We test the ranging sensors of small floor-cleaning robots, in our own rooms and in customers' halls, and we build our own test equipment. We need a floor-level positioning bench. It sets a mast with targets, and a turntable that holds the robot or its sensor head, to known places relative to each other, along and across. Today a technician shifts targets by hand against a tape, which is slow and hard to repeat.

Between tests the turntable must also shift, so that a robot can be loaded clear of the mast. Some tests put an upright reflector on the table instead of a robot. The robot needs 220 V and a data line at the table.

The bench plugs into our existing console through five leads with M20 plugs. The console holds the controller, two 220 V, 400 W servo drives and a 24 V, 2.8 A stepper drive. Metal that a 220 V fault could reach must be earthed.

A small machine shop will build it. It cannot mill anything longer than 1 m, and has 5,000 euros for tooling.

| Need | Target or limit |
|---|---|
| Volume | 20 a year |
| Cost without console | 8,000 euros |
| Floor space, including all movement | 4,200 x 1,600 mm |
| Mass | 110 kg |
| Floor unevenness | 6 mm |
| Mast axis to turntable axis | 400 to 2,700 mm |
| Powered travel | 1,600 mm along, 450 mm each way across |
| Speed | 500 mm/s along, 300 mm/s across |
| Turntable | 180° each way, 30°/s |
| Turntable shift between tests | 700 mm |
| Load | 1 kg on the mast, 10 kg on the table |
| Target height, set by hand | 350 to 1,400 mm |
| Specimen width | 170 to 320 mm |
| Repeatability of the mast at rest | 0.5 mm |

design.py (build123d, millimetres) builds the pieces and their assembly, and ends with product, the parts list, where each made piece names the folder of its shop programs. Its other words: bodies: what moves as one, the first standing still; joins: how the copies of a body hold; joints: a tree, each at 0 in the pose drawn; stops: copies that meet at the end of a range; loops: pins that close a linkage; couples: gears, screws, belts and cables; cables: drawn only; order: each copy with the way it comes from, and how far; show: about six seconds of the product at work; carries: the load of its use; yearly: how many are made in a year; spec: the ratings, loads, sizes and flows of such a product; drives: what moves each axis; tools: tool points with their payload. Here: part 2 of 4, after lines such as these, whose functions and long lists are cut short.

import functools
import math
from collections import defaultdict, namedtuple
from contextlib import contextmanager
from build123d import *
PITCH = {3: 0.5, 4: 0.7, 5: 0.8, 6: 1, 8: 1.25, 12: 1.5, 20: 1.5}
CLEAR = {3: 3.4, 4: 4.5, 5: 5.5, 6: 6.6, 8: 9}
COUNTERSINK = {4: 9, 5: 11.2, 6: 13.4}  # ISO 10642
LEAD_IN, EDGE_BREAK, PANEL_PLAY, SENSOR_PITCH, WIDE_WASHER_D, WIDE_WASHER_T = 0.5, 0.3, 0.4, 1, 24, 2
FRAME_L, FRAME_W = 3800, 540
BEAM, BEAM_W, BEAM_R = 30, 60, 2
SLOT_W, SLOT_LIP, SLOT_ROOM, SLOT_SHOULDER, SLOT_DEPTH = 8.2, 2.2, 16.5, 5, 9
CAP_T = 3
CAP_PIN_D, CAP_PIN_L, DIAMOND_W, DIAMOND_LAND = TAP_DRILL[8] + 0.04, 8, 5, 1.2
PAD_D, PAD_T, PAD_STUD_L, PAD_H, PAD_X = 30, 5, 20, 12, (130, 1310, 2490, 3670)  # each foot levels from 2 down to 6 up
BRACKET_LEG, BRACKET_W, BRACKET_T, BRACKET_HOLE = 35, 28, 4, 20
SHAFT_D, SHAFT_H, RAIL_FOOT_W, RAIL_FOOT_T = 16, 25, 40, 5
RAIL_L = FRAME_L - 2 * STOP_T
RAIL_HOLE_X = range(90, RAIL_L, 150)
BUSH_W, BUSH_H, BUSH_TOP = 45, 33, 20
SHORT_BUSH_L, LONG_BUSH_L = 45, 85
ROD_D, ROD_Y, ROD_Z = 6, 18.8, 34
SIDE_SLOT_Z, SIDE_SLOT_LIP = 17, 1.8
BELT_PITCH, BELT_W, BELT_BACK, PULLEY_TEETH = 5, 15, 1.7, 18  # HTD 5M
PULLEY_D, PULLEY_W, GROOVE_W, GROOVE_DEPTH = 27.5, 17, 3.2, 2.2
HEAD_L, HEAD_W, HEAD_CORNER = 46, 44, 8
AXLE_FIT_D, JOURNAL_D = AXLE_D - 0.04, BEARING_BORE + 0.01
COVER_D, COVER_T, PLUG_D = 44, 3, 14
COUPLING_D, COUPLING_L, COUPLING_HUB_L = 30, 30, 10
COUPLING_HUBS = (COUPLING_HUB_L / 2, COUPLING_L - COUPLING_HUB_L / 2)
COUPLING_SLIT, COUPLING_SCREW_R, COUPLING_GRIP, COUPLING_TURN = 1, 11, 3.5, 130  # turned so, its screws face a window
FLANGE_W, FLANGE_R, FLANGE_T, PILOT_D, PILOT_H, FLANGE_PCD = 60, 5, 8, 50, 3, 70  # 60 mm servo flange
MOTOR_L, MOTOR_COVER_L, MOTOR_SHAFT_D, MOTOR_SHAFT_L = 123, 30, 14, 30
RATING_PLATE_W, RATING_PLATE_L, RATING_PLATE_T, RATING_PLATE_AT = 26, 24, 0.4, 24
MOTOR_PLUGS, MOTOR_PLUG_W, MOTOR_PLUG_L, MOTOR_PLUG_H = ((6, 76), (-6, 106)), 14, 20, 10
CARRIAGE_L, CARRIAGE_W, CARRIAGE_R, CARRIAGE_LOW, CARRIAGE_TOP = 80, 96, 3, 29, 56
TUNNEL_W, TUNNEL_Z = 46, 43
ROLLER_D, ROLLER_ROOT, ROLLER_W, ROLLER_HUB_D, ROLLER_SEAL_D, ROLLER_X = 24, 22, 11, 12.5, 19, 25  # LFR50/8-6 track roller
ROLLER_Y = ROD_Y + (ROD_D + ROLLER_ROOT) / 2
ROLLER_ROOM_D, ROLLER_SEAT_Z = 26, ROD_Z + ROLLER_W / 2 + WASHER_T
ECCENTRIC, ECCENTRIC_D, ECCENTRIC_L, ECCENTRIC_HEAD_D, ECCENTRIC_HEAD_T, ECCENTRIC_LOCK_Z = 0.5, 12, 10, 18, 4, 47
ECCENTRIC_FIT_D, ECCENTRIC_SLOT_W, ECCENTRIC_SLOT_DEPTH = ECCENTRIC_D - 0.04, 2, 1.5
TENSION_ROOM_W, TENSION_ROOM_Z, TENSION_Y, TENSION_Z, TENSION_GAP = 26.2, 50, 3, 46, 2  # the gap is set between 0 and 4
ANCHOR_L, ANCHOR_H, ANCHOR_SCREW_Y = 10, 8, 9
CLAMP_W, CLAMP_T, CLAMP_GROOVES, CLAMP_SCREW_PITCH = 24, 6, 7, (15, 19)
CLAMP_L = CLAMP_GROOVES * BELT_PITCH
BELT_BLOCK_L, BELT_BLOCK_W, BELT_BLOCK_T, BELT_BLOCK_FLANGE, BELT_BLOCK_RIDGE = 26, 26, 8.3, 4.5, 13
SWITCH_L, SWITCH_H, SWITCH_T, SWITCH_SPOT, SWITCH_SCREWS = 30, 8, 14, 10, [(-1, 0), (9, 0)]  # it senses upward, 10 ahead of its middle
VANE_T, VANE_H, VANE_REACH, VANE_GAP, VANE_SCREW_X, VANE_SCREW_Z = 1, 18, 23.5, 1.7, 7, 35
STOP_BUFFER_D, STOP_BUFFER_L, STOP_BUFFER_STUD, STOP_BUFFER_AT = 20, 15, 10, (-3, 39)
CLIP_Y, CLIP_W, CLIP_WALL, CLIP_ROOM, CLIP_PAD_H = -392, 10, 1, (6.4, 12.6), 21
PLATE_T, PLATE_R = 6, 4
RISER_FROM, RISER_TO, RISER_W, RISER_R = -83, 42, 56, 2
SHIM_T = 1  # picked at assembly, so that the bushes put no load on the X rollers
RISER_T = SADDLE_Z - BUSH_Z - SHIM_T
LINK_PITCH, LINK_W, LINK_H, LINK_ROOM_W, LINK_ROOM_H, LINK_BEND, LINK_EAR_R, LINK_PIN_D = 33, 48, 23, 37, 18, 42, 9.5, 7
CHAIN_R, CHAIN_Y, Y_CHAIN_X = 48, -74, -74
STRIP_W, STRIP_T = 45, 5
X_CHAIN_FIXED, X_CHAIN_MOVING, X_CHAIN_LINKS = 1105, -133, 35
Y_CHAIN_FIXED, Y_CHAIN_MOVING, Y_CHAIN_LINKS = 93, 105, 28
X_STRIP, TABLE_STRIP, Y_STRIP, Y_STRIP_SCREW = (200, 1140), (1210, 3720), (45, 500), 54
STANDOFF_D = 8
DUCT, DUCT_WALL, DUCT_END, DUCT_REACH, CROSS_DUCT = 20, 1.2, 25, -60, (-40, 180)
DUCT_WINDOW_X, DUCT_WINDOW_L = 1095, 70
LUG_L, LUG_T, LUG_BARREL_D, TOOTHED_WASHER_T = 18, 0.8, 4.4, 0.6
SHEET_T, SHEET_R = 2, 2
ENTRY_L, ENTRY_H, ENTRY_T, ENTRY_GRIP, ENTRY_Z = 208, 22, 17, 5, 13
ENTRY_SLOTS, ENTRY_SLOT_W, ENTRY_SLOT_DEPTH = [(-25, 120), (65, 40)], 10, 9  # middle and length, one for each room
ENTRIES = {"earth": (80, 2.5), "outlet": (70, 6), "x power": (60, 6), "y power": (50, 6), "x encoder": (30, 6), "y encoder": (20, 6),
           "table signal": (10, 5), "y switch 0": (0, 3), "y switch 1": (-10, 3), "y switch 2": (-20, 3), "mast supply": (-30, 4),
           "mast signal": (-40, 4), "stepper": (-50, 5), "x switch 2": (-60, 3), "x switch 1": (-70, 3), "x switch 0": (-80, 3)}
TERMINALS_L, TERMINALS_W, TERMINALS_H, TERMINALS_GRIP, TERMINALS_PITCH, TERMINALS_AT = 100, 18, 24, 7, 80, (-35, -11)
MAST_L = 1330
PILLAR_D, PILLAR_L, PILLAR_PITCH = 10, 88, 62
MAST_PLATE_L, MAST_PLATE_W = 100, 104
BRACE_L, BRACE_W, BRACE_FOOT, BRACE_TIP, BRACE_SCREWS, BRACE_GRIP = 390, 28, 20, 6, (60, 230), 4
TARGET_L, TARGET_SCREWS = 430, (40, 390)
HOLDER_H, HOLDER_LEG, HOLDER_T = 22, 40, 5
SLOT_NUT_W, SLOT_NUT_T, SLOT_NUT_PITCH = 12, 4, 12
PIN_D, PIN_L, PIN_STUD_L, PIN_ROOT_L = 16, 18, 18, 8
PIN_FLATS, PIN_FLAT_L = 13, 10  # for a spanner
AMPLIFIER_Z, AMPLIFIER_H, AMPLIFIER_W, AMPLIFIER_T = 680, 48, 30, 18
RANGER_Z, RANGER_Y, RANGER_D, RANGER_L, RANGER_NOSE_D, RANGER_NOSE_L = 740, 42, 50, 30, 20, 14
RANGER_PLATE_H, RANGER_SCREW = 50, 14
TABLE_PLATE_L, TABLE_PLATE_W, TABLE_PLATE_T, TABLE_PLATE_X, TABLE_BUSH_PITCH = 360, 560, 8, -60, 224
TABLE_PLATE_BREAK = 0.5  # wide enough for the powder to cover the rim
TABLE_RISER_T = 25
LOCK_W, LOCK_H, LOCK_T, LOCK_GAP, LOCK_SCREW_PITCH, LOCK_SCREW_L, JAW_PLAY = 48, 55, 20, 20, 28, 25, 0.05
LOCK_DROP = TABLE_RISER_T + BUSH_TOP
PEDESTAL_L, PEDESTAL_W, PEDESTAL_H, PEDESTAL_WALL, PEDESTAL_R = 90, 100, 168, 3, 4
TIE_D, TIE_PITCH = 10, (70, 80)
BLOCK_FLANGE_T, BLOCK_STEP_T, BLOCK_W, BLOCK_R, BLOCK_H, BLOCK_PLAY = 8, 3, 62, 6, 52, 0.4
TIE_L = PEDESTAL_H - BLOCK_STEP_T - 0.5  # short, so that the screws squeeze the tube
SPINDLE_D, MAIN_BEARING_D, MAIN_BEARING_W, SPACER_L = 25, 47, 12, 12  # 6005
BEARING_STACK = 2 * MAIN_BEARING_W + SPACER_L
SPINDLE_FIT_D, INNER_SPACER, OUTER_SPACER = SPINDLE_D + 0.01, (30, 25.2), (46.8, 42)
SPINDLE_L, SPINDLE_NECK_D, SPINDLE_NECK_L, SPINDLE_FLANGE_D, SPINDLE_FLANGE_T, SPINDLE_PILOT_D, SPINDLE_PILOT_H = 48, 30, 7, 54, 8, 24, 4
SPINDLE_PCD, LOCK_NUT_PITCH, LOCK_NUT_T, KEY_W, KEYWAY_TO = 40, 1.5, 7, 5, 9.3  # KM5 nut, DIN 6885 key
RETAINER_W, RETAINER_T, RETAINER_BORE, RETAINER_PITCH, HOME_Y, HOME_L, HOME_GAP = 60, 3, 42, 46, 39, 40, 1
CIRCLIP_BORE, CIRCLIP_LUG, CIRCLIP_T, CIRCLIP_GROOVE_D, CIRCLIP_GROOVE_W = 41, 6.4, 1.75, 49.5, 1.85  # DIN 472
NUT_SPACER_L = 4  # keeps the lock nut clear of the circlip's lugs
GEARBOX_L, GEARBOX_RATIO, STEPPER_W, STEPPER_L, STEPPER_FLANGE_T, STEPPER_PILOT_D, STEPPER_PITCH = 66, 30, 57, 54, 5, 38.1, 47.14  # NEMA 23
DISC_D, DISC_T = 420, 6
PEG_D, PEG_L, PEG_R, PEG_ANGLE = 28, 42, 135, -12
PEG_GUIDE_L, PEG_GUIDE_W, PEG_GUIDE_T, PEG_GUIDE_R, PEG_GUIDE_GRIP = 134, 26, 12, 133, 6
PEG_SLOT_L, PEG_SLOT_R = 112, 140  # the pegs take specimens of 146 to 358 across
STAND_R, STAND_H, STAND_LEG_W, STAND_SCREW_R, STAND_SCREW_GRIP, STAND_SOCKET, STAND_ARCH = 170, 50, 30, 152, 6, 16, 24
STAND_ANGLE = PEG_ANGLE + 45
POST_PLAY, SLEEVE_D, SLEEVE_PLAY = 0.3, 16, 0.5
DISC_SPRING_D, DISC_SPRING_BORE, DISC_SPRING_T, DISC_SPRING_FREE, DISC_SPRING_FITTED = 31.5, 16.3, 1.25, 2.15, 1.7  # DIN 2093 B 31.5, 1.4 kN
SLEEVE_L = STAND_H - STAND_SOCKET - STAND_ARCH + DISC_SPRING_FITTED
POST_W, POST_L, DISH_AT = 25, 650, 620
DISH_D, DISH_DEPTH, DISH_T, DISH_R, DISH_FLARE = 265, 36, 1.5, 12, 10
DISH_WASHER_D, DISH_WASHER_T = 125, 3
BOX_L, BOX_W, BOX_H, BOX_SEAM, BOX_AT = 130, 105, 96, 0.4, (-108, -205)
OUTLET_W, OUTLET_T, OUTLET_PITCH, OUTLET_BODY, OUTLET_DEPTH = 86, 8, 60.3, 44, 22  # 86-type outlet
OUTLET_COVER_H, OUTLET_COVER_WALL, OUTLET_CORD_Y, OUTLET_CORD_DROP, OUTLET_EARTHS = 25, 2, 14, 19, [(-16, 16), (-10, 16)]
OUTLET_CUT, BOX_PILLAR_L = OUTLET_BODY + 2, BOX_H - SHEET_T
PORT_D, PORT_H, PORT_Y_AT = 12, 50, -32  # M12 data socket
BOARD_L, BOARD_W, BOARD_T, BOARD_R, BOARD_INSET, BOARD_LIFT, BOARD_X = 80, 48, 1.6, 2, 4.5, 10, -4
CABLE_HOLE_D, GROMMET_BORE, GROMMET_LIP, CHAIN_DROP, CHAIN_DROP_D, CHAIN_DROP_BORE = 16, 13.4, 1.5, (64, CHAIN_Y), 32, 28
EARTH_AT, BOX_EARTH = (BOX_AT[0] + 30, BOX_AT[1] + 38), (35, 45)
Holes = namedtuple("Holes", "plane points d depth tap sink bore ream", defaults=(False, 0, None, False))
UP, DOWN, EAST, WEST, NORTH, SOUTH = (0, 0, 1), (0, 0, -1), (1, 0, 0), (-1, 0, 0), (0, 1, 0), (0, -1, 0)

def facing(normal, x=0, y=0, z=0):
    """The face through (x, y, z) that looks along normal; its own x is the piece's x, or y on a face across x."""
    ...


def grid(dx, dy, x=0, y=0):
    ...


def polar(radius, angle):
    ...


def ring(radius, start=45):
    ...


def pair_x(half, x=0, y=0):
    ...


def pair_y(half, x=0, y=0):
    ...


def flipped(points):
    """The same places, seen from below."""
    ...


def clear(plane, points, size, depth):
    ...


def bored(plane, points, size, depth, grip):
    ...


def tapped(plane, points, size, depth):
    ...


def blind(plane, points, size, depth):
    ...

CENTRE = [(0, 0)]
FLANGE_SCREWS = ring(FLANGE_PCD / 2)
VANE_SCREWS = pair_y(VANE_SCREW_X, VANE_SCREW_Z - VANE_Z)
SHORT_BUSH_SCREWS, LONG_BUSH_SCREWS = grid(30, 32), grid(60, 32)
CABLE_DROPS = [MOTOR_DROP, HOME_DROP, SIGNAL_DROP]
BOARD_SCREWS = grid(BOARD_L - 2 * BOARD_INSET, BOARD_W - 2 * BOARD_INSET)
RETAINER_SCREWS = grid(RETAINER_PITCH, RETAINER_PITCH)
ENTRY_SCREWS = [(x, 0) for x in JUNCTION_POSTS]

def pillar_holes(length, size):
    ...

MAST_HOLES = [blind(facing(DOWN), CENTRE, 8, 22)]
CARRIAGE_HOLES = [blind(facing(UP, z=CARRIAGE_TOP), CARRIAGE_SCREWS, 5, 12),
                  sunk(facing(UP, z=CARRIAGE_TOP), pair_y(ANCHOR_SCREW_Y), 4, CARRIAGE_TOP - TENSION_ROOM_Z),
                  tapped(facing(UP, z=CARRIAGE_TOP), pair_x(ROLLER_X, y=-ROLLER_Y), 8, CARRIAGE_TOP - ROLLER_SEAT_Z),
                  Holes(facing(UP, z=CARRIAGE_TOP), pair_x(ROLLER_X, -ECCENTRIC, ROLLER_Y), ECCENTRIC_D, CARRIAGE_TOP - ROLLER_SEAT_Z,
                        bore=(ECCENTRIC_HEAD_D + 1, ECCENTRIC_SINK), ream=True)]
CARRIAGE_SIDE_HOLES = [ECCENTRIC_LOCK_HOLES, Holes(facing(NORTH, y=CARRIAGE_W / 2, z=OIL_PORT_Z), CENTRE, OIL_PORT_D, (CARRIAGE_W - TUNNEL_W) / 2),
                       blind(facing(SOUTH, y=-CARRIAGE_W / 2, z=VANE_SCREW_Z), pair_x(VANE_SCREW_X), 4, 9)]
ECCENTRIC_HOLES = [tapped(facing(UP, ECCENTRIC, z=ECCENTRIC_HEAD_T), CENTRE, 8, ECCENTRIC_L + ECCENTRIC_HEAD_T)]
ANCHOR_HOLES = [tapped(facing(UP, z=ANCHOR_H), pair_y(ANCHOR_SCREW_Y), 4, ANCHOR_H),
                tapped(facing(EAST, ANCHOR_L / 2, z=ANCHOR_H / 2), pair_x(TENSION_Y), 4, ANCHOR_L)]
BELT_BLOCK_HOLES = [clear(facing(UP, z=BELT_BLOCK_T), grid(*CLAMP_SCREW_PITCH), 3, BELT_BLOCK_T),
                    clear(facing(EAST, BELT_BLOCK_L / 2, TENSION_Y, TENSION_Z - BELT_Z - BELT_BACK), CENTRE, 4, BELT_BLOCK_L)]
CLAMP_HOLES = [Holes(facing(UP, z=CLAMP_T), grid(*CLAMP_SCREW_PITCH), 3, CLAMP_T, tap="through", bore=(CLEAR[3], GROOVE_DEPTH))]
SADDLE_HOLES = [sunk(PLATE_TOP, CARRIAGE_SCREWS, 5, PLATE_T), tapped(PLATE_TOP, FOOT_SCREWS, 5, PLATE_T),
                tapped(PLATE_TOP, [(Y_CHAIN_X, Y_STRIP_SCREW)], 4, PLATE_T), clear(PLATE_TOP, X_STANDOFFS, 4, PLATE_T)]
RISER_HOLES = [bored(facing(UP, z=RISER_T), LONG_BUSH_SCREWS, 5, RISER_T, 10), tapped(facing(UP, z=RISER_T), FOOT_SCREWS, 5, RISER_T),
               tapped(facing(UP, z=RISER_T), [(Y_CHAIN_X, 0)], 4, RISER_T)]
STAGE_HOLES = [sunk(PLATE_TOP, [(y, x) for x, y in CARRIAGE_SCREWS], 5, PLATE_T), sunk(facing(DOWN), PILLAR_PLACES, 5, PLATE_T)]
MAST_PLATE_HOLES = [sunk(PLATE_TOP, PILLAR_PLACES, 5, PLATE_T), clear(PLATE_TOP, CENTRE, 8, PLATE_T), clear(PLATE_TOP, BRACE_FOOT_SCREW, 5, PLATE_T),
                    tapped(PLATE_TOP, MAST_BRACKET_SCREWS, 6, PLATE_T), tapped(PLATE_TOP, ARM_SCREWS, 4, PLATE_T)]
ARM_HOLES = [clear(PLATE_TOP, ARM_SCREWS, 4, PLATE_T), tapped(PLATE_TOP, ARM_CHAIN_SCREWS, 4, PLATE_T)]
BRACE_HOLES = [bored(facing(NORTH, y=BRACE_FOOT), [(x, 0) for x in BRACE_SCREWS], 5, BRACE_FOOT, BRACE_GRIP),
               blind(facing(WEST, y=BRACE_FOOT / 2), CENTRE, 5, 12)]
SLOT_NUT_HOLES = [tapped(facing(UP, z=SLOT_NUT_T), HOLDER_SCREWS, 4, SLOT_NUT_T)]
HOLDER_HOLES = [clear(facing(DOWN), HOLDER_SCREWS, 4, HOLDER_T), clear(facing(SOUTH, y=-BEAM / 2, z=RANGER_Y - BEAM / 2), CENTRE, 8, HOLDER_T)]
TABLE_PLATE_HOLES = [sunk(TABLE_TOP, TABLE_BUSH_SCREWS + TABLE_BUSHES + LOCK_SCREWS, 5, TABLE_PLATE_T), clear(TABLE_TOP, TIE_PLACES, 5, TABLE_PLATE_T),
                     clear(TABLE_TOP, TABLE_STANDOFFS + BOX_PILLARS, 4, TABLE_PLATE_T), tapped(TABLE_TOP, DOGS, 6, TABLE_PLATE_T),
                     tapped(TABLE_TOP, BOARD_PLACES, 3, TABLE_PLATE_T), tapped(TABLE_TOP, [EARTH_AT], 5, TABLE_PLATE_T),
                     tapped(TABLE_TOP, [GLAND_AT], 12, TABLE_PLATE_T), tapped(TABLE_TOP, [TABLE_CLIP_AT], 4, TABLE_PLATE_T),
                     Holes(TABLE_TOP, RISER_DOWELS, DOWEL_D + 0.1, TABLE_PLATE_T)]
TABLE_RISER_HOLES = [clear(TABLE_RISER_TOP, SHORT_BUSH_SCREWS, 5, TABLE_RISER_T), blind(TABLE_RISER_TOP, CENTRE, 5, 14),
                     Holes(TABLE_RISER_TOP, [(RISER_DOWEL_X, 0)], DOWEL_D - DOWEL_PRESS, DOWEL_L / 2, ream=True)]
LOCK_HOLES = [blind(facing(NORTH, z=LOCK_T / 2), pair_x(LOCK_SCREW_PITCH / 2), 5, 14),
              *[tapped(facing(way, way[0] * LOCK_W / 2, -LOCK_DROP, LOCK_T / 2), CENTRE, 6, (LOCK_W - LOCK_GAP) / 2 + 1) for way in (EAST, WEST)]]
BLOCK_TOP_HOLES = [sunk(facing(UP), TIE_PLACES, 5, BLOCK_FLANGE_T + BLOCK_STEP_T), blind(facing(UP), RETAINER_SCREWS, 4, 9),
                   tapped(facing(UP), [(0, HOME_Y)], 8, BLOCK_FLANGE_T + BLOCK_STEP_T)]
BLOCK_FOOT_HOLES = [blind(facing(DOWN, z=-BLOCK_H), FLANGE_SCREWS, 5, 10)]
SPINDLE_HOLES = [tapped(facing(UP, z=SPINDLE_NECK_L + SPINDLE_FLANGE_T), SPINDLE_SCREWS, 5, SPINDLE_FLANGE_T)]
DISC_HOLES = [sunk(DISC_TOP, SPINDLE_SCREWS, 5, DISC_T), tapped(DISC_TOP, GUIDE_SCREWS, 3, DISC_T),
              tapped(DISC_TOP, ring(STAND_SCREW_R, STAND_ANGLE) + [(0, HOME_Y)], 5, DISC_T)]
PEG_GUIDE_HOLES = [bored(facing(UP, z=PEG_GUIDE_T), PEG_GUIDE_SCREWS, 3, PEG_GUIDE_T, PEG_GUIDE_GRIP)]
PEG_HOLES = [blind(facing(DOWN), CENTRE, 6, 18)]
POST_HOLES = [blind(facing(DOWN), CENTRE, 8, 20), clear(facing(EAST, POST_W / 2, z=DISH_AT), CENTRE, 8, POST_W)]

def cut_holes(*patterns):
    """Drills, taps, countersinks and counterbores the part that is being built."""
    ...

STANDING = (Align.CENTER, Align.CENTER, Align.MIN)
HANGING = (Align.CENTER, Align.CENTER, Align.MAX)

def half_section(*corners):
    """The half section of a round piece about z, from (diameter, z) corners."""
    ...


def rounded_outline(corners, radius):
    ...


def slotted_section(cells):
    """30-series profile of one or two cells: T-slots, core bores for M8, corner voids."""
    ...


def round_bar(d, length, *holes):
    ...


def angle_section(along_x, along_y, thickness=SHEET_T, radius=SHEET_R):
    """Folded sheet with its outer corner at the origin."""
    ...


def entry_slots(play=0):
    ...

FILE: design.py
def make_carriage():
    """Straddles the module: four roller rooms, and a tunnel into which a belt block slides from each end."""
    with BuildPart() as part:
        with BuildSketch(Plane.XY.offset(CARRIAGE_LOW)):
            RectangleRounded(CARRIAGE_L, CARRIAGE_W, CARRIAGE_R)
        extrude(amount=CARRIAGE_TOP - CARRIAGE_LOW)
        Box(CARRIAGE_L, TUNNEL_W, TUNNEL_Z, align=STANDING, mode=Mode.SUBTRACT)
        with Locations(*grid(2 * ROLLER_X, 2 * ROLLER_Y)):
            Cylinder(ROLLER_ROOM_D / 2, ROLLER_SEAT_Z, align=STANDING, mode=Mode.SUBTRACT)
        Box(CARRIAGE_L, TENSION_ROOM_W, TENSION_ROOM_Z, align=STANDING, mode=Mode.SUBTRACT)
        cut_holes(*CARRIAGE_HOLES, *CARRIAGE_SIDE_HOLES)
    return part.part


def make_switch_vane():
    """As long as the carriage, so that a switch stays tripped all the way to the buffer; z runs along the module."""
    with BuildPart() as part:
        extrude(angle_section(VANE_H, VANE_REACH, VANE_T, VANE_T), CARRIAGE_L / 2, both=True)
        cut_holes(clear(facing(SOUTH), VANE_SCREWS, 4, VANE_T))
    return part.part


def make_eccentric_bush():
    with BuildPart() as part:
        Cylinder(ECCENTRIC_FIT_D / 2, ECCENTRIC_L, align=HANGING)
        chamfer(part.edges().sort_by(Axis.Z)[0], EDGE_BREAK)
        Cylinder(ECCENTRIC_HEAD_D / 2, ECCENTRIC_HEAD_T, align=STANDING)
        with Locations((0, 0, ECCENTRIC_HEAD_T)):
            Box(ECCENTRIC_HEAD_D, ECCENTRIC_SLOT_W, ECCENTRIC_SLOT_DEPTH, align=HANGING, mode=Mode.SUBTRACT)
        cut_holes(*ECCENTRIC_HOLES)
    return part.part


def block(length, width, height, radius, holes, x=0, y=0):
    with BuildPart() as part:
        with BuildSketch():
            with Locations((x, y)):
                RectangleRounded(length, width, radius)
        extrude(amount=height)
        cut_holes(*holes)
    return part.part


def make_belt_anchor():
    """A bar across the carriage's tunnel, toward which a screw draws each end of the belt."""
    with BuildPart() as part:
        Box(ANCHOR_L, BELT_BLOCK_W, ANCHOR_H, align=STANDING)
        cut_holes(*ANCHOR_HOLES)
    return part.part


def make_belt_block():
    """The clamp's screws pass through its flanges, the tensioning screw along its ridge."""
    with BuildPart() as part:
        Box(BELT_BLOCK_L, BELT_BLOCK_W, BELT_BLOCK_FLANGE, align=STANDING)
        Box(BELT_BLOCK_L, BELT_BLOCK_RIDGE, BELT_BLOCK_T, align=STANDING)
        cut_holes(*BELT_BLOCK_HOLES)
    return part.part


def make_belt_clamp():
    with BuildPart() as part:
        Box(CLAMP_L, CLAMP_W, CLAMP_T, align=STANDING)
        with Locations((0, 0, CLAMP_T)), GridLocations(BELT_PITCH, 0, CLAMP_GROOVES, 1):
            Box(GROOVE_W, CLAMP_W, GROOVE_DEPTH, align=HANGING, mode=Mode.SUBTRACT)
        cut_holes(*CLAMP_HOLES)
    return part.part


# ---------------------------------------------------------------- saddle and mast

def plate(outline, thickness, holes=()):
    with BuildPart() as part:
        extrude(outline, thickness)
        cut_holes(*holes)
    return part.part


def saddle_outline():
    """Covers the X carriage, with one wing for the X chain's moving end and one for the Y chain's strip."""
    half, chain, strip_edge = CARRIAGE_L / 2 + 2, X_CHAIN_MOVING + 12, Y_CHAIN_X - STRIP_W / 2
    return rounded_outline([(half, -half), (half, half), (strip_edge + STRIP_W, half), (strip_edge + STRIP_W, Y_STRIP_SCREW + 12),
                            (strip_edge, Y_STRIP_SCREW + 12), (strip_edge, -half + 16), (chain, -half), (chain, CHAIN_Y - LINK_W / 2),
                            (strip_edge, CHAIN_Y - LINK_W / 2), (Y_CHAIN_X, -half)], PLATE_R)


def make_saddle_plate():
    return plate(saddle_outline(), PLATE_T, SADDLE_HOLES)


def make_saddle_riser():
    return block(RISER_TO - RISER_FROM, RISER_W, RISER_T, RISER_R, RISER_HOLES, (RISER_FROM + RISER_TO) / 2)


def shim_outline():
    with BuildSketch() as outline:
        RectangleRounded(LONG_BUSH_L - 2, BUSH_W - 2, RISER_R)
        with Locations(*LONG_BUSH_SCREWS):
            Circle(CLEAR[5] / 2, mode=Mode.SUBTRACT)
    return outline.sketch


def make_riser_shim():
    return plate(shim_outline(), SHIM_T)


def stage_outline():
    return rounded_outline(grid(CARRIAGE_L, CARRIAGE_L), CARRIAGE_R)


def make_stage_plate():
    return plate(stage_outline(), PLATE_T, STAGE_HOLES)


def make_stage_pillar():
    return round_bar(PILLAR_D, PILLAR_L, *pillar_holes(PILLAR_L, 5))


def mast_plate_outline():
    return rounded_outline(grid(MAST_PLATE_L, MAST_PLATE_W), PLATE_R)


def make_mast_plate():
    return plate(mast_plate_outline(), PLATE_T, MAST_PLATE_HOLES)


def chain_arm_outline():
    left, right, end = Y_CHAIN_X - LINK_W / 2, -BRACKET_W / 2 - 1, Y_CHAIN_MOVING - 12
    return rounded_outline([(right, 37), (right, 60), (left + LINK_W, end), (left, end), (left, 70), (-MAST_PLATE_L / 2, 37)], PLATE_R)


def make_chain_arm():
    return plate(chain_arm_outline(), PLATE_T, ARM_HOLES)


def make_mast():
    return plate(slotted_section(1), MAST_L, MAST_HOLES)


def brace_outline():
    with BuildSketch() as outline:
        Polygon((0, 0), (BRACE_L, 0), (BRACE_L, BRACE_TIP), (0, BRACE_FOOT), align=None)
    return outline.sketch


def make_mast_brace():
    """A tapered rib that stiffens the foot of the mast; x runs up the mast."""
    with BuildPart() as part:
        extrude(brace_outline(), BRACE_W / 2, both=True)
        cut_holes(*BRACE_HOLES)
    return part.part


def make_target_plate():
    """A folded angle round the mast; its free edges are broken before it is coated."""
    with BuildPart() as part:
        extrude(angle_section(BEAM + SHEET_T, BEAM + 2 * SHEET_T), TARGET_L)
        cut_holes(clear(facing(SOUTH), [(SHEET_T + BEAM / 2, z) for z in TARGET_SCREWS], 5, SHEET_T))
    return part.part


def ranger_plate_outline():
    with BuildSketch() as outline:
        with Locations((RANGER_Y, 0)):
            Circle(RANGER_PLATE_H / 2)
            Rectangle(RANGER_Y + BEAM / 2, RANGER_PLATE_H, align=(Align.MAX, Align.CENTER))
            Circle((RANGER_NOSE_D + PANEL_PLAY) / 2, mode=Mode.SUBTRACT)
        fillet(outline.vertices().group_by(Axis.X)[0], PLATE_R)
        with Locations(*pair_y(RANGER_SCREW)):
            Circle(CLEAR[5] / 2, mode=Mode.SUBTRACT)
    return outline.sketch


def make_ranger_plate():
    return plate(ranger_plate_outline(), SHEET_T)


def stud(size, length):
    """A threaded end, from its tip to the shoulder at 0: lead-in, thread, relief."""
    relief = 2 * PITCH[size]
    return [(size - relief, length), (size, length - PITCH[size]), (size, relief), (size - 1.5 * PITCH[size], relief), (size - 1.5 * PITCH[size], 0)]


def make_holder_pin():
    """A spanner on its flats draws its M6 root tight in the mast's slot; a nut holds a target on its M8 stud."""
    with BuildPart() as part:
        Cylinder(PIN_D / 2, PIN_L, align=STANDING)
        chamfer(part.edges().filter_by(GeomType.CIRCLE), LEAD_IN)
        revolve(half_section((0, -PIN_ROOT_L), *[(d, -z) for d, z in stud(6, PIN_ROOT_L)], (0, 0)), Axis.Z)
        revolve(half_section((0, PIN_L + PIN_STUD_L), *[(d, PIN_L + z) for d, z in stud(8, PIN_STUD_L)], (0, PIN_L)), Axis.Z)
        with Locations(*[(x, y, PIN_L) for x, y in pair_y((PIN_FLATS + PIN_D) / 2)]):
            Box(PIN_D, PIN_D, PIN_FLAT_L, align=HANGING, mode=Mode.SUBTRACT)
    return part.part


def make_slot_nut():
    with BuildPart() as part:
        Box(HOLDER_H, SLOT_NUT_W, SLOT_NUT_T, align=STANDING)
        cut_holes(*SLOT_NUT_HOLES)
    return part.part


def make_holder():
    """An angle that is clamped to the mast's slot, and carries a target's bolt beside the mast; x runs up the mast."""
    with BuildPart() as part:
        with BuildSketch(Plane.YZ):
            with Locations((-BEAM / 2, 0)):
                Rectangle(BEAM, HOLDER_T, align=Align.MIN)
                Rectangle(HOLDER_T, HOLDER_LEG, align=Align.MIN)
        extrude(amount=HOLDER_H / 2, both=True)
        cut_holes(*HOLDER_HOLES)
    return part.part


# ---------------------------------------------------------------- table carriage and turntable

def table_plate_outline():
    with BuildSketch() as outline:
        with Locations((TABLE_PLATE_X, 0)):
            RectangleRounded(TABLE_PLATE_L, TABLE_PLATE_W, PLATE_R)
        with Locations(*CABLE_DROPS):
            Circle(CABLE_HOLE_D / 2, mode=Mode.SUBTRACT)
        with Locations(CHAIN_DROP):
            Circle(CHAIN_DROP_D / 2, mode=Mode.SUBTRACT)
    return outline.sketch


def make_table_plate():
    """It is pushed by hand, so its rim is chamfered on both faces; grommets cover the edges of the cable holes."""
    with BuildPart() as part:
        extrude(table_plate_outline(), TABLE_PLATE_T)
        chamfer([edge for face in part.faces().filter_by(Plane.XY) for edge in face.outer_wire().edges()], TABLE_PLATE_BREAK)
        cut_holes(*TABLE_PLATE_HOLES)
    return part.part


def make_table_riser():
    return block(SHORT_BUSH_L, BUSH_W, TABLE_RISER_T, RISER_R, TABLE_RISER_HOLES)


def make_lock_block():
    """A fork over the shaft: the thumb screw pinches it against a set screw in the other leg."""
    with BuildPart() as part:
        with BuildSketch():
            RectangleRounded(LOCK_W, LOCK_H, RISER_R, align=(Align.CENTER, Align.MAX))
            with Locations((0, -LOCK_H)):
                SlotCenterToCenter(2 * (LOCK_H - LOCK_DROP), LOCK_GAP, rotation=90, mode=Mode.SUBTRACT)
        extrude(amount=LOCK_T)
        cut_holes(*LOCK_HOLES)
    return part.part


def make_pedestal():
    with BuildPart() as part:
        with BuildSketch():
            RectangleRounded(PEDESTAL_L, PEDESTAL_W, PEDESTAL_R)
            offset(amount=-PEDESTAL_WALL, mode=Mode.SUBTRACT)
        extrude(amount=PEDESTAL_H)
    return part.part


def make_tie_pillar():
    return round_bar(TIE_D, TIE_L, *pillar_holes(TIE_L, 5))


BLOCK_STEPS = [(PEDESTAL_L, PEDESTAL_W, PEDESTAL_R, BLOCK_FLANGE_T),
               (PEDESTAL_L - 2 * PEDESTAL_WALL - BLOCK_PLAY, PEDESTAL_W - 2 * PEDESTAL_WALL - BLOCK_PLAY, PEDESTAL_R, BLOCK_FLANGE_T + BLOCK_STEP_T),
               (BLOCK_W, BLOCK_W, BLOCK_R, BLOCK_H)]


def make_bearing_block():
    """The pedestal's lid: spindle bearings from above onto a circlip, gearbox from below."""
    with BuildPart() as part:
        for length, width, radius, depth in BLOCK_STEPS:
            with BuildSketch():
                RectangleRounded(length, width, radius)
            extrude(amount=-depth)
        cut_holes(Holes(facing(UP, z=-BEARING_STACK), CENTRE, CIRCLIP_GROOVE_D, CIRCLIP_GROOVE_W),
                  Holes(facing(UP), CENTRE, MAIN_BEARING_D, BLOCK_H, sink=MAIN_BEARING_D + 2 * LEAD_IN),
                  Holes(facing(DOWN, z=-BLOCK_H), CENTRE, PILOT_D, PILOT_H + LEAD_IN, sink=PILOT_D + 2 * LEAD_IN),
                  *BLOCK_TOP_HOLES, *BLOCK_FOOT_HOLES)
    return part.part


def make_spindle():
    flange_top = SPINDLE_NECK_L + SPINDLE_FLANGE_T
    top = flange_top + SPINDLE_PILOT_H
    with BuildPart() as part:
        revolve(half_section((MOTOR_SHAFT_D, -SPINDLE_L + LEAD_IN), (MOTOR_SHAFT_D + 2 * LEAD_IN, -SPINDLE_L), (SPINDLE_D - 2, -SPINDLE_L),
                             (SPINDLE_FIT_D, 1 - SPINDLE_L), (SPINDLE_FIT_D, 0), (SPINDLE_NECK_D, 0), (SPINDLE_NECK_D, SPINDLE_NECK_L),
                             (SPINDLE_FLANGE_D, SPINDLE_NECK_L), (SPINDLE_FLANGE_D, flange_top), (SPINDLE_PILOT_D, flange_top),
                             (SPINDLE_PILOT_D, top - LEAD_IN), (SPINDLE_PILOT_D - 2 * LEAD_IN, top), (MOTOR_SHAFT_D, top)), Axis.Z)
        Box(KEYWAY_TO, KEY_W, 2 * SPINDLE_L, align=(Align.MIN, Align.CENTER, Align.CENTER), mode=Mode.SUBTRACT)
        cut_holes(*SPINDLE_HOLES)
    return part.part


def make_inner_spacer():
    return round_bar(INNER_SPACER[0], SPACER_L, Holes(facing(DOWN), CENTRE, INNER_SPACER[1], SPACER_L))


def make_nut_spacer():
    return round_bar(INNER_SPACER[0], NUT_SPACER_L, Holes(facing(DOWN), CENTRE, INNER_SPACER[1], NUT_SPACER_L))


def make_outer_spacer():
    return round_bar(OUTER_SPACER[0], SPACER_L, Holes(facing(DOWN), CENTRE, OUTER_SPACER[1], SPACER_L))


def retainer_outline():
    with BuildSketch() as outline:
        RectangleRounded(RETAINER_W, RETAINER_W, PLATE_R)
        Circle(RETAINER_BORE / 2, mode=Mode.SUBTRACT)
        with Locations(*RETAINER_SCREWS):
            Circle(CLEAR[4] / 2, mode=Mode.SUBTRACT)
    return outline.sketch


def make_bearing_retainer():
    return plate(retainer_outline(), RETAINER_T)


def disc_outline():
    with BuildSketch() as outline:
        Circle(DISC_D / 2)
        Circle(SPINDLE_PILOT_D / 2 + 0.15, mode=Mode.SUBTRACT)
        with PolarLocations(PEG_SLOT_R, 4, PEG_ANGLE):
            SlotOverall(PEG_SLOT_L, CLEAR[6], mode=Mode.SUBTRACT)
    return outline.sketch

def make_table_disc():
    """The edges of its rim, peg slots and centre bore are broken on both faces."""
    with BuildPart() as part:
        extrude(disc_outline(), DISC_T)
        chamfer(part.faces().filter_by(Plane.XY).edges(), EDGE_BREAK)
        cut_holes(*DISC_HOLES)
    return part.part


def make_peg_guide():
    with BuildPart() as part:
        with BuildSketch():
            RectangleRounded(PEG_GUIDE_L, PEG_GUIDE_W, PLATE_R)
            with Locations((PEG_SLOT_R - PEG_GUIDE_R, 0)):
                SlotOverall(PEG_SLOT_L, CLEAR[6], mode=Mode.SUBTRACT)
        extrude(amount=PEG_GUIDE_T)
        cut_holes(*PEG_GUIDE_HOLES)
    return part.part


def make_peg():
    return round_bar(PEG_D, PEG_L, *PEG_HOLES)


def make_stand_foot():
    """Four arched legs that flow out of a hub with a square socket for the post."""
    with BuildPart() as part:
        with BuildSketch(Plane.XZ):
            with BuildLine():
                Polyline((30, STAND_ARCH), (0, STAND_ARCH), (0, STAND_H), (30, STAND_H))
                TangentArc((30, STAND_H), (STAND_R, 12), tangent=(1, -0.1))
                Polyline((STAND_R, 12), (STAND_R, 0), (STAND_R - 35, 0))
                TangentArc((30, STAND_ARCH), (STAND_R - 35, 0), tangent=(1, 0))
            make_face()
        revolve(axis=Axis.Z)
        with BuildSketch():
            with GridLocations(2 * STAND_R + STAND_LEG_W, 2 * STAND_R + STAND_LEG_W, 2, 2):
                RectangleRounded(2 * STAND_R, 2 * STAND_R, 60)
        extrude(amount=STAND_H, mode=Mode.SUBTRACT)
        with Locations((0, 0, STAND_H)):
            Box(POST_W + POST_PLAY, POST_W + POST_PLAY, STAND_SOCKET, rotation=(0, 0, -STAND_ANGLE), align=HANGING, mode=Mode.SUBTRACT)
        top = facing(UP, z=STAND_H)
        cut_holes(Holes(top, CENTRE, SLEEVE_D + SLEEVE_PLAY, STAND_H), bored(top, ring(STAND_SCREW_R, 0), 5, STAND_H, STAND_SCREW_GRIP))
    with BuildPart() as turned:
        add(part.part, rotation=(0, 0, STAND_ANGLE))
    return turned.part


def make_post_sleeve():
    """Takes the screw's preload past the nylon foot, which only the disc spring presses."""
    return round_bar(SLEEVE_D, SLEEVE_L, clear(facing(DOWN), CENTRE, 8, SLEEVE_L))


def make_post():
    with BuildPart() as part:
        Box(POST_W, POST_W, POST_L, align=STANDING)
        cut_holes(*POST_HOLES)
    return part.part


def dish_line(inset):
    """The dish's flat, bend and flared rim, inset from its outside."""
    slope = math.radians(DISH_FLARE)
    rim = Vector(DISH_D / 2 - inset * math.cos(slope), DISH_DEPTH + inset * math.sin(slope))
    with BuildLine() as line:
        FilletPolyline((CLEAR[8] / 2, inset), (rim.X - (rim.Y - inset) * math.tan(slope), inset), rim, radius=DISH_R - inset)
    return line.wire()


def make_dish():
    outside, inside = dish_line(0), dish_line(DISH_T)
    with BuildPart() as part:
        with BuildSketch(Plane.XZ):
            with BuildLine():
                add([outside, inside])
                Line(outside @ 0, inside @ 0)
                Line(outside @ 1, inside @ 1)
            make_face()
        revolve(axis=Axis.Z)
    return part.part


def dish_washer_outline():
    with BuildSketch() as outline:
        Circle(DISH_WASHER_D / 2)
        Circle(CLEAR[8] / 2, mode=Mode.SUBTRACT)
    return outline.sketch


def make_dish_washer():
    return plate(dish_washer_outline(), DISH_WASHER_T)


def make_side_box():
    """A top with four walls folded down and relieved corners."""
    bend = SHEET_R + SHEET_T
    with BuildPart() as part:
        for plane, span, width in ((Plane.XZ, BOX_L, BOX_W), (Plane.YZ, BOX_W, BOX_L)):
            with BuildSketch(plane) as channel:
                Rectangle(span, BOX_H, align=(Align.CENTER, Align.MIN))
                fillet(channel.vertices().group_by(Axis.Y)[-1], bend)
                RectangleRounded(span - 2 * SHEET_T, 2 * (BOX_H - SHEET_T), SHEET_R, mode=Mode.SUBTRACT)
            extrude(amount=width / 2 - bend, both=True)
        with Locations(*pair_x((BOX_L - SHEET_T) / 2)):
            Box(SHEET_T, BOX_W, BOX_H - bend - SHEET_T, align=STANDING)
        with Locations(*pair_y((BOX_W - SHEET_T) / 2)):
            Box(BOX_L - 2 * SHEET_T - 2 * BOX_SEAM, SHEET_T, BOX_H - bend - SHEET_T, align=STANDING)
        Box(OUTLET_CUT, OUTLET_CUT, BOX_H, align=STANDING, mode=Mode.SUBTRACT)
        cut_holes(clear(facing(UP, z=BOX_H), pair_y(OUTLET_PITCH / 2), 4, SHEET_T),
                  clear(facing(NORTH, BOX_EARTH[0], BOX_W / 2, BOX_EARTH[1]), CENTRE, 5, SHEET_T),
                  Holes(facing(EAST, BOX_L / 2, PORT_Y_AT, PORT_H), CENTRE, PORT_D + PANEL_PLAY, SHEET_T))
    return part.part


def make_box_pillar():
    return round_bar(STANDOFF_D, BOX_PILLAR_L, *pillar_holes(BOX_PILLAR_L, 4))


def make_interface_board():
    return block(BOARD_L, BOARD_W, BOARD_T, BOARD_R, [Holes(facing(DOWN), BOARD_SCREWS, 3.2, BOARD_T)])


# ---------------------------------------------------------------- bought parts

def make_screw(standard, size, length):
    with BuildPart() as part:
        Cylinder(size / 2, length, align=HANGING)
        if standard == "ISO4762":
            Cylinder({3: 5.5, 4: 7, 5: 8.5, 6: 10, 8: 13}[size] / 2, size, align=STANDING)
        elif standard == "ISO7380":
            Cone(0.95 * size, 0.5 * size, 0.55 * size, align=STANDING)
        elif standard == "ISO10642":
            Cone(size / 2, COUNTERSINK[size] / 2, (COUNTERSINK[size] - size) / 2, align=HANGING)
        with BuildSketch(Plane.XY.offset(part.part.bounding_box().max.Z)):
            RegularPolygon(size * (0.4 if standard == "ISO4762" else 0.28), 6, major_radius=False)
        extrude(amount=-size * 0.4, mode=Mode.SUBTRACT)
    return part.part


def make_ring(outside, bore, height):
    with BuildPart() as part:
        Cylinder(outside / 2, height, align=STANDING)
        if bore:
            Hole(bore / 2)
    return part.part


def make_nut(flats, size, height, sides=6):
    with BuildPart() as part:
        with BuildSketch():
            RegularPolygon(flats / 2, sides, major_radius=False, rotation=45 * (sides == 4))
            Circle(size / 2, mode=Mode.SUBTRACT)
        extrude(amount=height)
    return part.part


def make_wing_nut():
    with BuildPart() as part:
        with BuildSketch(Plane.XZ):
            wing = [(7, 3.7), (20, 18.4), (13.6, 20.8), (6, 10.4)]
            Polygon(*wing, *[(-x, z) for x, z in wing[::-1]], align=None)
        extrude(amount=1.6, both=True)
        Cone(8, 6.4, 10.4, align=STANDING)
        Hole(4)
    return part.part


def make_spindle_nut():
    with BuildPart() as part:
        revolve(half_section((SPINDLE_D, 0), (31, 0), (38, 2), (38, LOCK_NUT_T), (SPINDLE_D, LOCK_NUT_T)), Axis.Z)
        with PolarLocations(19, 4):
            Box(4, 5, LOCK_NUT_T, align=STANDING, mode=Mode.SUBTRACT)
    return part.part


def make_circlip():
    with BuildPart() as part:
        with BuildSketch():
            Circle(CIRCLIP_GROOVE_D / 2 - 0.02)
            Circle(CIRCLIP_BORE / 2, mode=Mode.SUBTRACT)
            Rectangle(CIRCLIP_GROOVE_D, 10, align=(Align.MIN, Align.CENTER), mode=Mode.SUBTRACT)
            with PolarLocations((CIRCLIP_GROOVE_D - CIRCLIP_LUG) / 2 - 0.2, 2, -16, 32, endpoint=True):
                Circle(CIRCLIP_LUG / 2)
                Circle(1.25, mode=Mode.SUBTRACT)
        extrude(amount=CIRCLIP_T)
    return part.part


def make_hammer_nut(size):
    """For slot 8; z = 0 is the profile's face and x runs along the slot."""
    with BuildPart() as part:
        revolve(half_section((size, -0.8), (7.8, -0.8), (7.8, -SLOT_LIP), (15.6, -SLOT_LIP), (15.6, -SLOT_SHOULDER), (11.6, -7), (size, -7)), Axis.Z)
        Box(7.9, SLOT_ROOM, 2 * SLOT_DEPTH, mode=Mode.INTERSECT)
    return part.part


def make_corner_bracket():
    with BuildPart() as part:
        with BuildSketch():
            Polygon((0, 0), (BRACKET_LEG, 0), (BRACKET_LEG, BRACKET_T), (BRACKET_T, BRACKET_LEG), (0, BRACKET_LEG), align=None)
        extrude(amount=BRACKET_W / 2, both=True)
        with Locations((BRACKET_T, BRACKET_T)):
            Box(BRACKET_LEG, BRACKET_LEG, BRACKET_W - 6, align=(Align.MIN, Align.MIN, Align.CENTER), mode=Mode.SUBTRACT)
        cut_holes(*[clear(facing(way), [(BRACKET_HOLE, 0)], 6, BRACKET_T) for way in (SOUTH, WEST)])
    return part.part


def make_end_cap(cells):
    """A round pin locates it in one core bore; in a second bore a diamond pin keeps it from turning, and takes up the scatter of their pitch."""
    # The round pin is ribbed and crushes in its bore; it is drawn plain
    first, flank = -(cells - 1) * BEAM / 2, [(DIAMOND_LAND / 2, -CAP_PIN_D / 2), (DIAMOND_W / 2, 0), (DIAMOND_LAND / 2, CAP_PIN_D / 2)]
    with BuildPart() as part:
        with BuildSketch():
            RectangleRounded(cells * BEAM, BEAM, BEAM_R)
        extrude(amount=CAP_T)
        chamfer(part.edges().group_by(Axis.Z)[-1], 0.8)
        with GridLocations(BEAM, 0, cells, 1):
            Cylinder(CAP_PIN_D / 2, CAP_PIN_L, align=HANGING)
        chamfer(part.edges().group_by(Axis.Z)[0], LEAD_IN)
        for cell in range(1, cells):
            with BuildSketch():
                with Locations((first + cell * BEAM, 0)):
                    Circle(CAP_PIN_D)
                    Polygon(*flank, *[(-x, -y) for x, y in flank], align=None, mode=Mode.SUBTRACT)
            extrude(amount=-CAP_PIN_L, mode=Mode.SUBTRACT)
    return part.part


def make_foot_pad():
    """z = 0 is the floor; a spanner turns it by the hexagon under its stud."""
    with BuildPart() as part:
        Cone(PAD_D / 2, PAD_D / 2 - 2, PAD_T / 2, align=STANDING)
        with BuildSketch():
            RegularPolygon(6.5, 6, major_radius=False)
        extrude(amount=PAD_T)
        Cylinder(3, PAD_T + PAD_STUD_L, align=STANDING)
    return part.part


def make_stop_buffer():
    with BuildPart() as part:
        Cylinder(STOP_BUFFER_D / 2, STOP_BUFFER_L, align=STANDING)
        fillet(part.edges().sort_by(Axis.Z)[-1], 1)
        Cylinder(3, STOP_BUFFER_STUD, align=HANGING)
    return part.part


def make_disc_spring():
    """As fitted, standing on its outer rim."""
    cone = DISC_SPRING_FITTED - DISC_SPRING_T
    with BuildPart() as part:
        revolve(half_section((DISC_SPRING_D, 0), (DISC_SPRING_D, DISC_SPRING_T), (DISC_SPRING_BORE, DISC_SPRING_FITTED), (DISC_SPRING_BORE, cone)), Axis.Z)
    return part.part


def make_rail():
    with BuildPart() as part:
        with BuildSketch(Plane.YZ):
            side = [(RAIL_FOOT_W / 2, 0), (RAIL_FOOT_W / 2, RAIL_FOOT_T), (9.25, RAIL_FOOT_T), (4, 14), (4, SHAFT_H)]
            Polygon(*side, *[(-y, z) for y, z in side[::-1]], align=None)
            with Locations((0, SHAFT_H)):
                Circle(SHAFT_D / 2)
        extrude(amount=RAIL_L)
        cut_holes(clear(facing(UP, z=RAIL_FOOT_T), [p for x in RAIL_HOLE_X for p in pair_y(BEAM / 2, x)], 5, RAIL_FOOT_T),
                  blind(facing(WEST, z=SHAFT_H), CENTRE, 6, 14), blind(facing(EAST, RAIL_L, z=SHAFT_H), CENTRE, 6, 14))
    return part.part


def make_ball_bush(length, screws):
    """z = 0 is its mounting face."""
    with BuildPart() as part:
        with BuildSketch(Plane.YZ) as section:
            Rectangle(BUSH_W, BUSH_H, align=(Align.CENTER, Align.MAX))
            chamfer(section.vertices(), 1)
            with Locations((0, -BUSH_TOP)):
                Circle(SHAFT_D / 2 + 0.02, mode=Mode.SUBTRACT)
                Polygon((0, 0), polar(BUSH_TOP, 230), polar(BUSH_TOP, 310), align=None, mode=Mode.SUBTRACT)
        extrude(amount=length / 2, both=True)
        cut_holes(tapped(facing(UP), screws, 5, 12), *[Holes(facing(way, way[0] * length / 2, z=-BUSH_TOP), CENTRE, 24, 2) for way in (EAST, WEST)])
    return part.part


def make_duct(length, windows=()):
    """Self-adhesive wiring duct with its lid on; windows (middle, length) are broken out of the wall toward +y."""
    with BuildPart() as part:
        with BuildSketch(facing(EAST, z=DUCT / 2)):
            RectangleRounded(DUCT, DUCT, 1)
            Rectangle(DUCT - 2 * DUCT_WALL, DUCT - 2 * DUCT_WALL, mode=Mode.SUBTRACT)
        extrude(amount=length)
        for x, width in windows:
            with Locations((x, DUCT / 2, DUCT / 2)):
                Box(width, DUCT / 2, DUCT - 2 * DUCT_WALL, mode=Mode.SUBTRACT)
    return part.part


def make_long_duct():
    length = FRAME_L - 2 * DUCT_END
    return make_duct(length, [(DUCT / 2, DUCT - 2 * DUCT_WALL), (DUCT_WINDOW_X - DUCT_END, DUCT_WINDOW_L), (length - DUCT / 2, DUCT - 2 * DUCT_WALL)])


def make_belt(body_length):
    # An open toothed length, drawn as its corded back, closed and without teeth
    with BuildPart() as part:
        with BuildSketch(Plane.XZ):
            SlotCenterToCenter(body_length + HEAD_L, PULLEY_D + 2 * BELT_BACK)
            SlotCenterToCenter(body_length + HEAD_L, PULLEY_D, mode=Mode.SUBTRACT)
        extrude(amount=BELT_W / 2, both=True)
    return part.part


def make_roller():
    with BuildPart() as part:
        Cylinder(ROLLER_D / 2, ROLLER_W)
        Torus((ROLLER_ROOT + ROD_D) / 2, ROD_D / 2 + 0.01, mode=Mode.SUBTRACT)
        Hole(ROLLER_HUB_D / 2 + 0.02)
        Cylinder(ROLLER_HUB_D / 2 + 1.52, 3.04, mode=Mode.SUBTRACT)
        cut_holes(*[Holes(facing(way, z=way[2] * ROLLER_W / 2), CENTRE, ROLLER_SEAL_D, 0.5) for way in (UP, DOWN)])
    return part.part


def make_roller_hub():
    with BuildPart() as part:
        Cylinder(ROLLER_HUB_D / 2, ROLLER_W)
        Cylinder(ROLLER_HUB_D / 2 + 1.5, 3)
        Hole(4)
    return part.part


def make_blanking_plug():
    with BuildPart() as part:
        Cone(PLUG_D / 2 + 1, PLUG_D / 2, 1, align=STANDING)
        Cylinder(PLUG_D / 2, COVER_T, align=HANGING)
        with Locations((0, 0, -COVER_T)):
            Cone(PLUG_D / 2 - 0.2, PLUG_D / 2 + 0.35, 0.7, align=HANGING)
        Cylinder(PLUG_D / 2 - 1, COVER_T + 1, align=HANGING, mode=Mode.SUBTRACT)
    return part.part


def make_cable_clip():
    """A loop for two cables along y, on a screwed tab that looks toward +x."""
    width, height = (size + 2 * CLIP_WALL for size in CLIP_ROOM)
    with BuildPart() as part:
        with BuildSketch(Plane.XZ):
            Rectangle(CLIP_WALL, CLIP_PAD_H, align=(Align.MAX, Align.MIN))
            with Locations((-width / 2, 0)):
                SlotOverall(height, width, rotation=90)
                SlotOverall(*CLIP_ROOM[::-1], rotation=90, mode=Mode.SUBTRACT)
        extrude(amount=CLIP_W / 2, both=True)
        cut_holes(clear(facing(EAST, z=SIDE_SLOT_Z), CENTRE, 4, CLIP_WALL))
    return part.part


def make_grommet(hole, bore):
    lip = [(bore, GROMMET_LIP), (hole, GROMMET_LIP), (hole + 1.6, 0), (hole, 0)]
    with BuildPart() as part:
        revolve(half_section(*lip, *[(d, -TABLE_PLATE_T - z) for d, z in lip[::-1]]), Axis.Z)
    return part.part


def make_gland():
    with BuildPart() as part:
        with BuildSketch():
            RegularPolygon(7.5, 6, major_radius=False)
        extrude(amount=3.5)
        revolve(half_section((0, -8), (12, -8), (12, 5.5), (16.8, 5.5), (16.8, 16), (12, 22), (0, 22)), Axis.Z)
        Hole(3)
    return part.part


def make_coupling():
    """Two slit hubs, each drawn shut by a screw, with three jaws each in a polyurethane spider."""
    # Hubs and spider are drawn as one solid
    spider = COUPLING_L - 2 * COUPLING_HUB_L
    with BuildPart() as part:
        Cylinder(COUPLING_D / 2, COUPLING_L, align=STANDING)
        chamfer(part.edges().filter_by(GeomType.CIRCLE), LEAD_IN)
        with Locations((0, 0, COUPLING_L / 2)), PolarLocations(COUPLING_D / 2, 6, 30):
            Box(2, 5, spider, mode=Mode.SUBTRACT)
        for z in COUPLING_HUBS:
            with Locations((0, 0, z)):
                Box(COUPLING_D, COUPLING_SLIT, COUPLING_HUB_L, align=(Align.MIN, Align.CENTER, Align.CENTER), mode=Mode.SUBTRACT)
            cut_holes(bored(facing(NORTH, COUPLING_SCREW_R, COUPLING_D / 2, z), CENTRE, 4, COUPLING_D / 2, COUPLING_GRIP),
                      tapped(facing(NORTH, COUPLING_SCREW_R, z=z), CENTRE, 4, COUPLING_D / 2))
        cut_holes(Holes(facing(UP, z=COUPLING_L), CENTRE, JOURNAL_D + 0.02, COUPLING_L, bore=(MOTOR_SHAFT_D, COUPLING_HUB_L + spider)))
    return part.part


def make_servo_stator():
    """z = 0 is the flange's face; the angled power and encoder plugs stand on the side toward +x."""
    with BuildPart() as part:
        for width, length in ((FLANGE_W, MOTOR_L - MOTOR_COVER_L), (FLANGE_W - 2, MOTOR_L)):
            with BuildSketch() as section:
                Rectangle(width, width)
                chamfer(section.vertices(), 9)
            extrude(amount=-length)
        chamfer(part.edges().group_by(Axis.Z)[0], 2)
        with Locations(*grid(FLANGE_W, FLANGE_W)):
            Box(20, 20, MOTOR_L, align=HANGING, mode=Mode.SUBTRACT)
        with BuildSketch():
            RectangleRounded(FLANGE_W, FLANGE_W, FLANGE_R)
        extrude(amount=-FLANGE_T)
        Cylinder(PILOT_D / 2 - 0.02, PILOT_H, align=STANDING)
        with BuildSketch(facing(EAST, FLANGE_W / 2 + MOTOR_PLUG_H)):
            with Locations(*flipped(MOTOR_PLUGS)):
                RectangleRounded(MOTOR_PLUG_W, MOTOR_PLUG_L, 3)
        extrude(amount=-MOTOR_PLUG_H - 2)
        with Locations((0, 0, -RATING_PLATE_AT)):
            Box(FLANGE_W + 2 * RATING_PLATE_T, RATING_PLATE_W, RATING_PLATE_L)
        cut_holes(clear(facing(UP), FLANGE_SCREWS, 5, FLANGE_T), Holes(facing(DOWN, z=-MOTOR_L), CENTRE, 10, 1),
                  Holes(facing(DOWN, z=-MOTOR_L), grid(30, 46), 5, 2), Holes(facing(UP, z=PILOT_H), CENTRE, MOTOR_SHAFT_D + 0.1, 20))
        with Locations((0, 0, -15)):
            Cylinder(15.1, 70.2, align=HANGING, mode=Mode.SUBTRACT)
    return part.part


def make_servo_rotor():
    with BuildPart() as part:
        d = MOTOR_SHAFT_D - 0.02
        revolve(half_section((0, MOTOR_SHAFT_L), (d - 1, MOTOR_SHAFT_L), (d, MOTOR_SHAFT_L - 0.5), (d, -15.1), (30, -15.1), (30, -85.1), (0, -85.1)), Axis.Z)
    return part.part


def make_limit_switch():
    return block(SWITCH_L, SWITCH_H, SWITCH_T, 1, [clear(facing(DOWN), SWITCH_SCREWS, 4, SWITCH_T)])


def make_amplifier():
    return block(AMPLIFIER_H, AMPLIFIER_W, AMPLIFIER_T, 3, [bored(facing(UP, z=AMPLIFIER_T), pair_x(RANGER_SCREW), 5, AMPLIFIER_T, 4)])


def make_ranger():
    with BuildPart() as part:
        Cylinder(RANGER_D / 2, RANGER_L, align=STANDING)
        fillet(part.edges().sort_by(Axis.Z)[-1], 12)
        Cylinder(RANGER_NOSE_D / 2, RANGER_NOSE_L, align=HANGING)
        cut_holes(Holes(facing(DOWN, z=-RANGER_NOSE_L), CENTRE, RANGER_NOSE_D - 4, 1))
    return part.part


def make_socket(d, back):
    """A keyed round panel socket; z = 0 is the panel's face."""
    with BuildPart() as part:
        revolve(half_section((0, -back), (d, -back), (d, 0), (d + 5, 0), (d + 5, 3), (d + 2, 3), (d + 2, 14), (d - 2, 14), (d - 2, 4), (0, 4)), Axis.Z)
        with Locations((d / 2 - 1, 0, 4)):
            Box(2, 2, 9, align=STANDING)
    return part.part


def make_entry_frame():
    """Its collars line the box's slots, and its rubber inserts seal and grip each cable's sheath."""
    with BuildPart() as part:
        with BuildSketch():
            RectangleRounded(ENTRY_L, ENTRY_H, 3)
        extrude(amount=ENTRY_T)
        extrude(entry_slots(PANEL_PLAY), -ENTRY_SLOT_DEPTH)
        front = facing(UP, z=ENTRY_T)
        cut_holes(bored(front, ENTRY_SCREWS, 4, ENTRY_T, ENTRY_GRIP), *[Holes(front, [(x, 0)], d, ENTRY_T + ENTRY_SLOT_DEPTH) for x, d in ENTRIES.values()])
    return part.part


def make_terminal_block():
    return block(TERMINALS_L, TERMINALS_W, TERMINALS_H, 1, [bored(facing(UP, z=TERMINALS_H), pair_x(TERMINALS_PITCH / 2), 3, TERMINALS_H, TERMINALS_GRIP)])


def make_earth_lug():
    """Its crimp barrel looks toward -x."""
    with BuildPart() as part:
        with BuildSketch():
            Circle(5)
            Rectangle(LUG_L, LUG_BARREL_D, align=(Align.MAX, Align.CENTER))
            Circle(2.65, mode=Mode.SUBTRACT)
        extrude(amount=LUG_T)
        with BuildSketch(facing(EAST, -LUG_L, z=(LUG_BARREL_D + LUG_T) / 2)):
            Circle(LUG_BARREL_D / 2)
        extrude(amount=LUG_L / 2)
    return part.part


def make_outlet():
    with BuildPart() as part:
        with BuildSketch():
            RectangleRounded(OUTLET_W, OUTLET_W, 4)
        extrude(amount=OUTLET_T)
        chamfer(part.edges().group_by(Axis.Z)[-1], 2)
        Box(OUTLET_BODY, OUTLET_BODY, OUTLET_DEPTH, align=HANGING)
        with BuildSketch(Plane.XY.offset(OUTLET_T)):
            with PolarLocations(9, 3):
                Rectangle(7, 2)
        extrude(amount=-OUTLET_T, mode=Mode.SUBTRACT)
        cut_holes(bored(facing(UP, z=OUTLET_T), pair_y(OUTLET_PITCH / 2), 4, OUTLET_T, 4))
    return part.part


def make_outlet_cover():
    """Shuts in the outlet's terminals, and grips the cord's sheath in the wall toward +x."""
    room, floor = OUTLET_BODY - 2 * OUTLET_COVER_WALL, -OUTLET_DEPTH - OUTLET_COVER_H
    with BuildPart() as part:
        with Locations((0, 0, -OUTLET_DEPTH)):
            Box(OUTLET_BODY, OUTLET_BODY, OUTLET_COVER_H, align=HANGING)
            Box(room, room, OUTLET_COVER_H - OUTLET_COVER_WALL, align=HANGING, mode=Mode.SUBTRACT)
        cut_holes(Holes(facing(EAST, OUTLET_BODY / 2, OUTLET_CORD_Y, -OUTLET_DEPTH - OUTLET_CORD_DROP), CENTRE, ENTRIES["outlet"][1], OUTLET_COVER_WALL),
                  Holes(facing(DOWN, z=floor), flipped(OUTLET_EARTHS), ENTRIES["earth"][1], OUTLET_COVER_WALL))
    return part.part


def make_board_standoff():
    with BuildPart() as part:
        with BuildSketch():
            RegularPolygon(2.75, 6, major_radius=False)
        extrude(amount=BOARD_LIFT)
        Cylinder(1.5, 6, align=HANGING)
        cut_holes(tapped(facing(UP, z=BOARD_LIFT), CENTRE, 3, 7))
    return part.part


def make_thumb_screw():
    with BuildPart() as part:
        Cylinder(12, 5, align=STANDING)
        chamfer(part.edges().filter_by(GeomType.CIRCLE), 1)
        Cylinder(3, LOCK_SCREW_L, align=HANGING)
    return part.part


def make_gearbox_case():
    """z = 0 is the output flange's face; the motor flange is turned 45 degrees to clear the screws."""
    with BuildPart() as part:
        Cylinder(STEPPER_W / 2 - 0.5, GEARBOX_L, align=HANGING)
        with BuildSketch():
            RectangleRounded(FLANGE_W, FLANGE_W, FLANGE_R)
        extrude(amount=-FLANGE_T)
        with BuildSketch(Plane.XY.offset(-GEARBOX_L)):
            RectangleRounded(STEPPER_W, STEPPER_W, FLANGE_R, rotation=45)
        extrude(amount=12)
        Cylinder(PILOT_D / 2 - 0.02, PILOT_H, align=STANDING)
        revolve(half_section((0, PILOT_H), (14.1, PILOT_H), (14.1, -10), (40.1, -10), (40.1, -42.2), (18.1, -42.2), (18.1, 2 - GEARBOX_L),
                             (STEPPER_PILOT_D, 2 - GEARBOX_L), (STEPPER_PILOT_D, -GEARBOX_L), (0, -GEARBOX_L)), Axis.Z, mode=Mode.SUBTRACT)
        cut_holes(clear(facing(UP), FLANGE_SCREWS, 5, FLANGE_T), tapped(facing(DOWN, z=-GEARBOX_L), ring(STEPPER_PITCH / math.sqrt(2), 0), 4, 10))
    return part.part
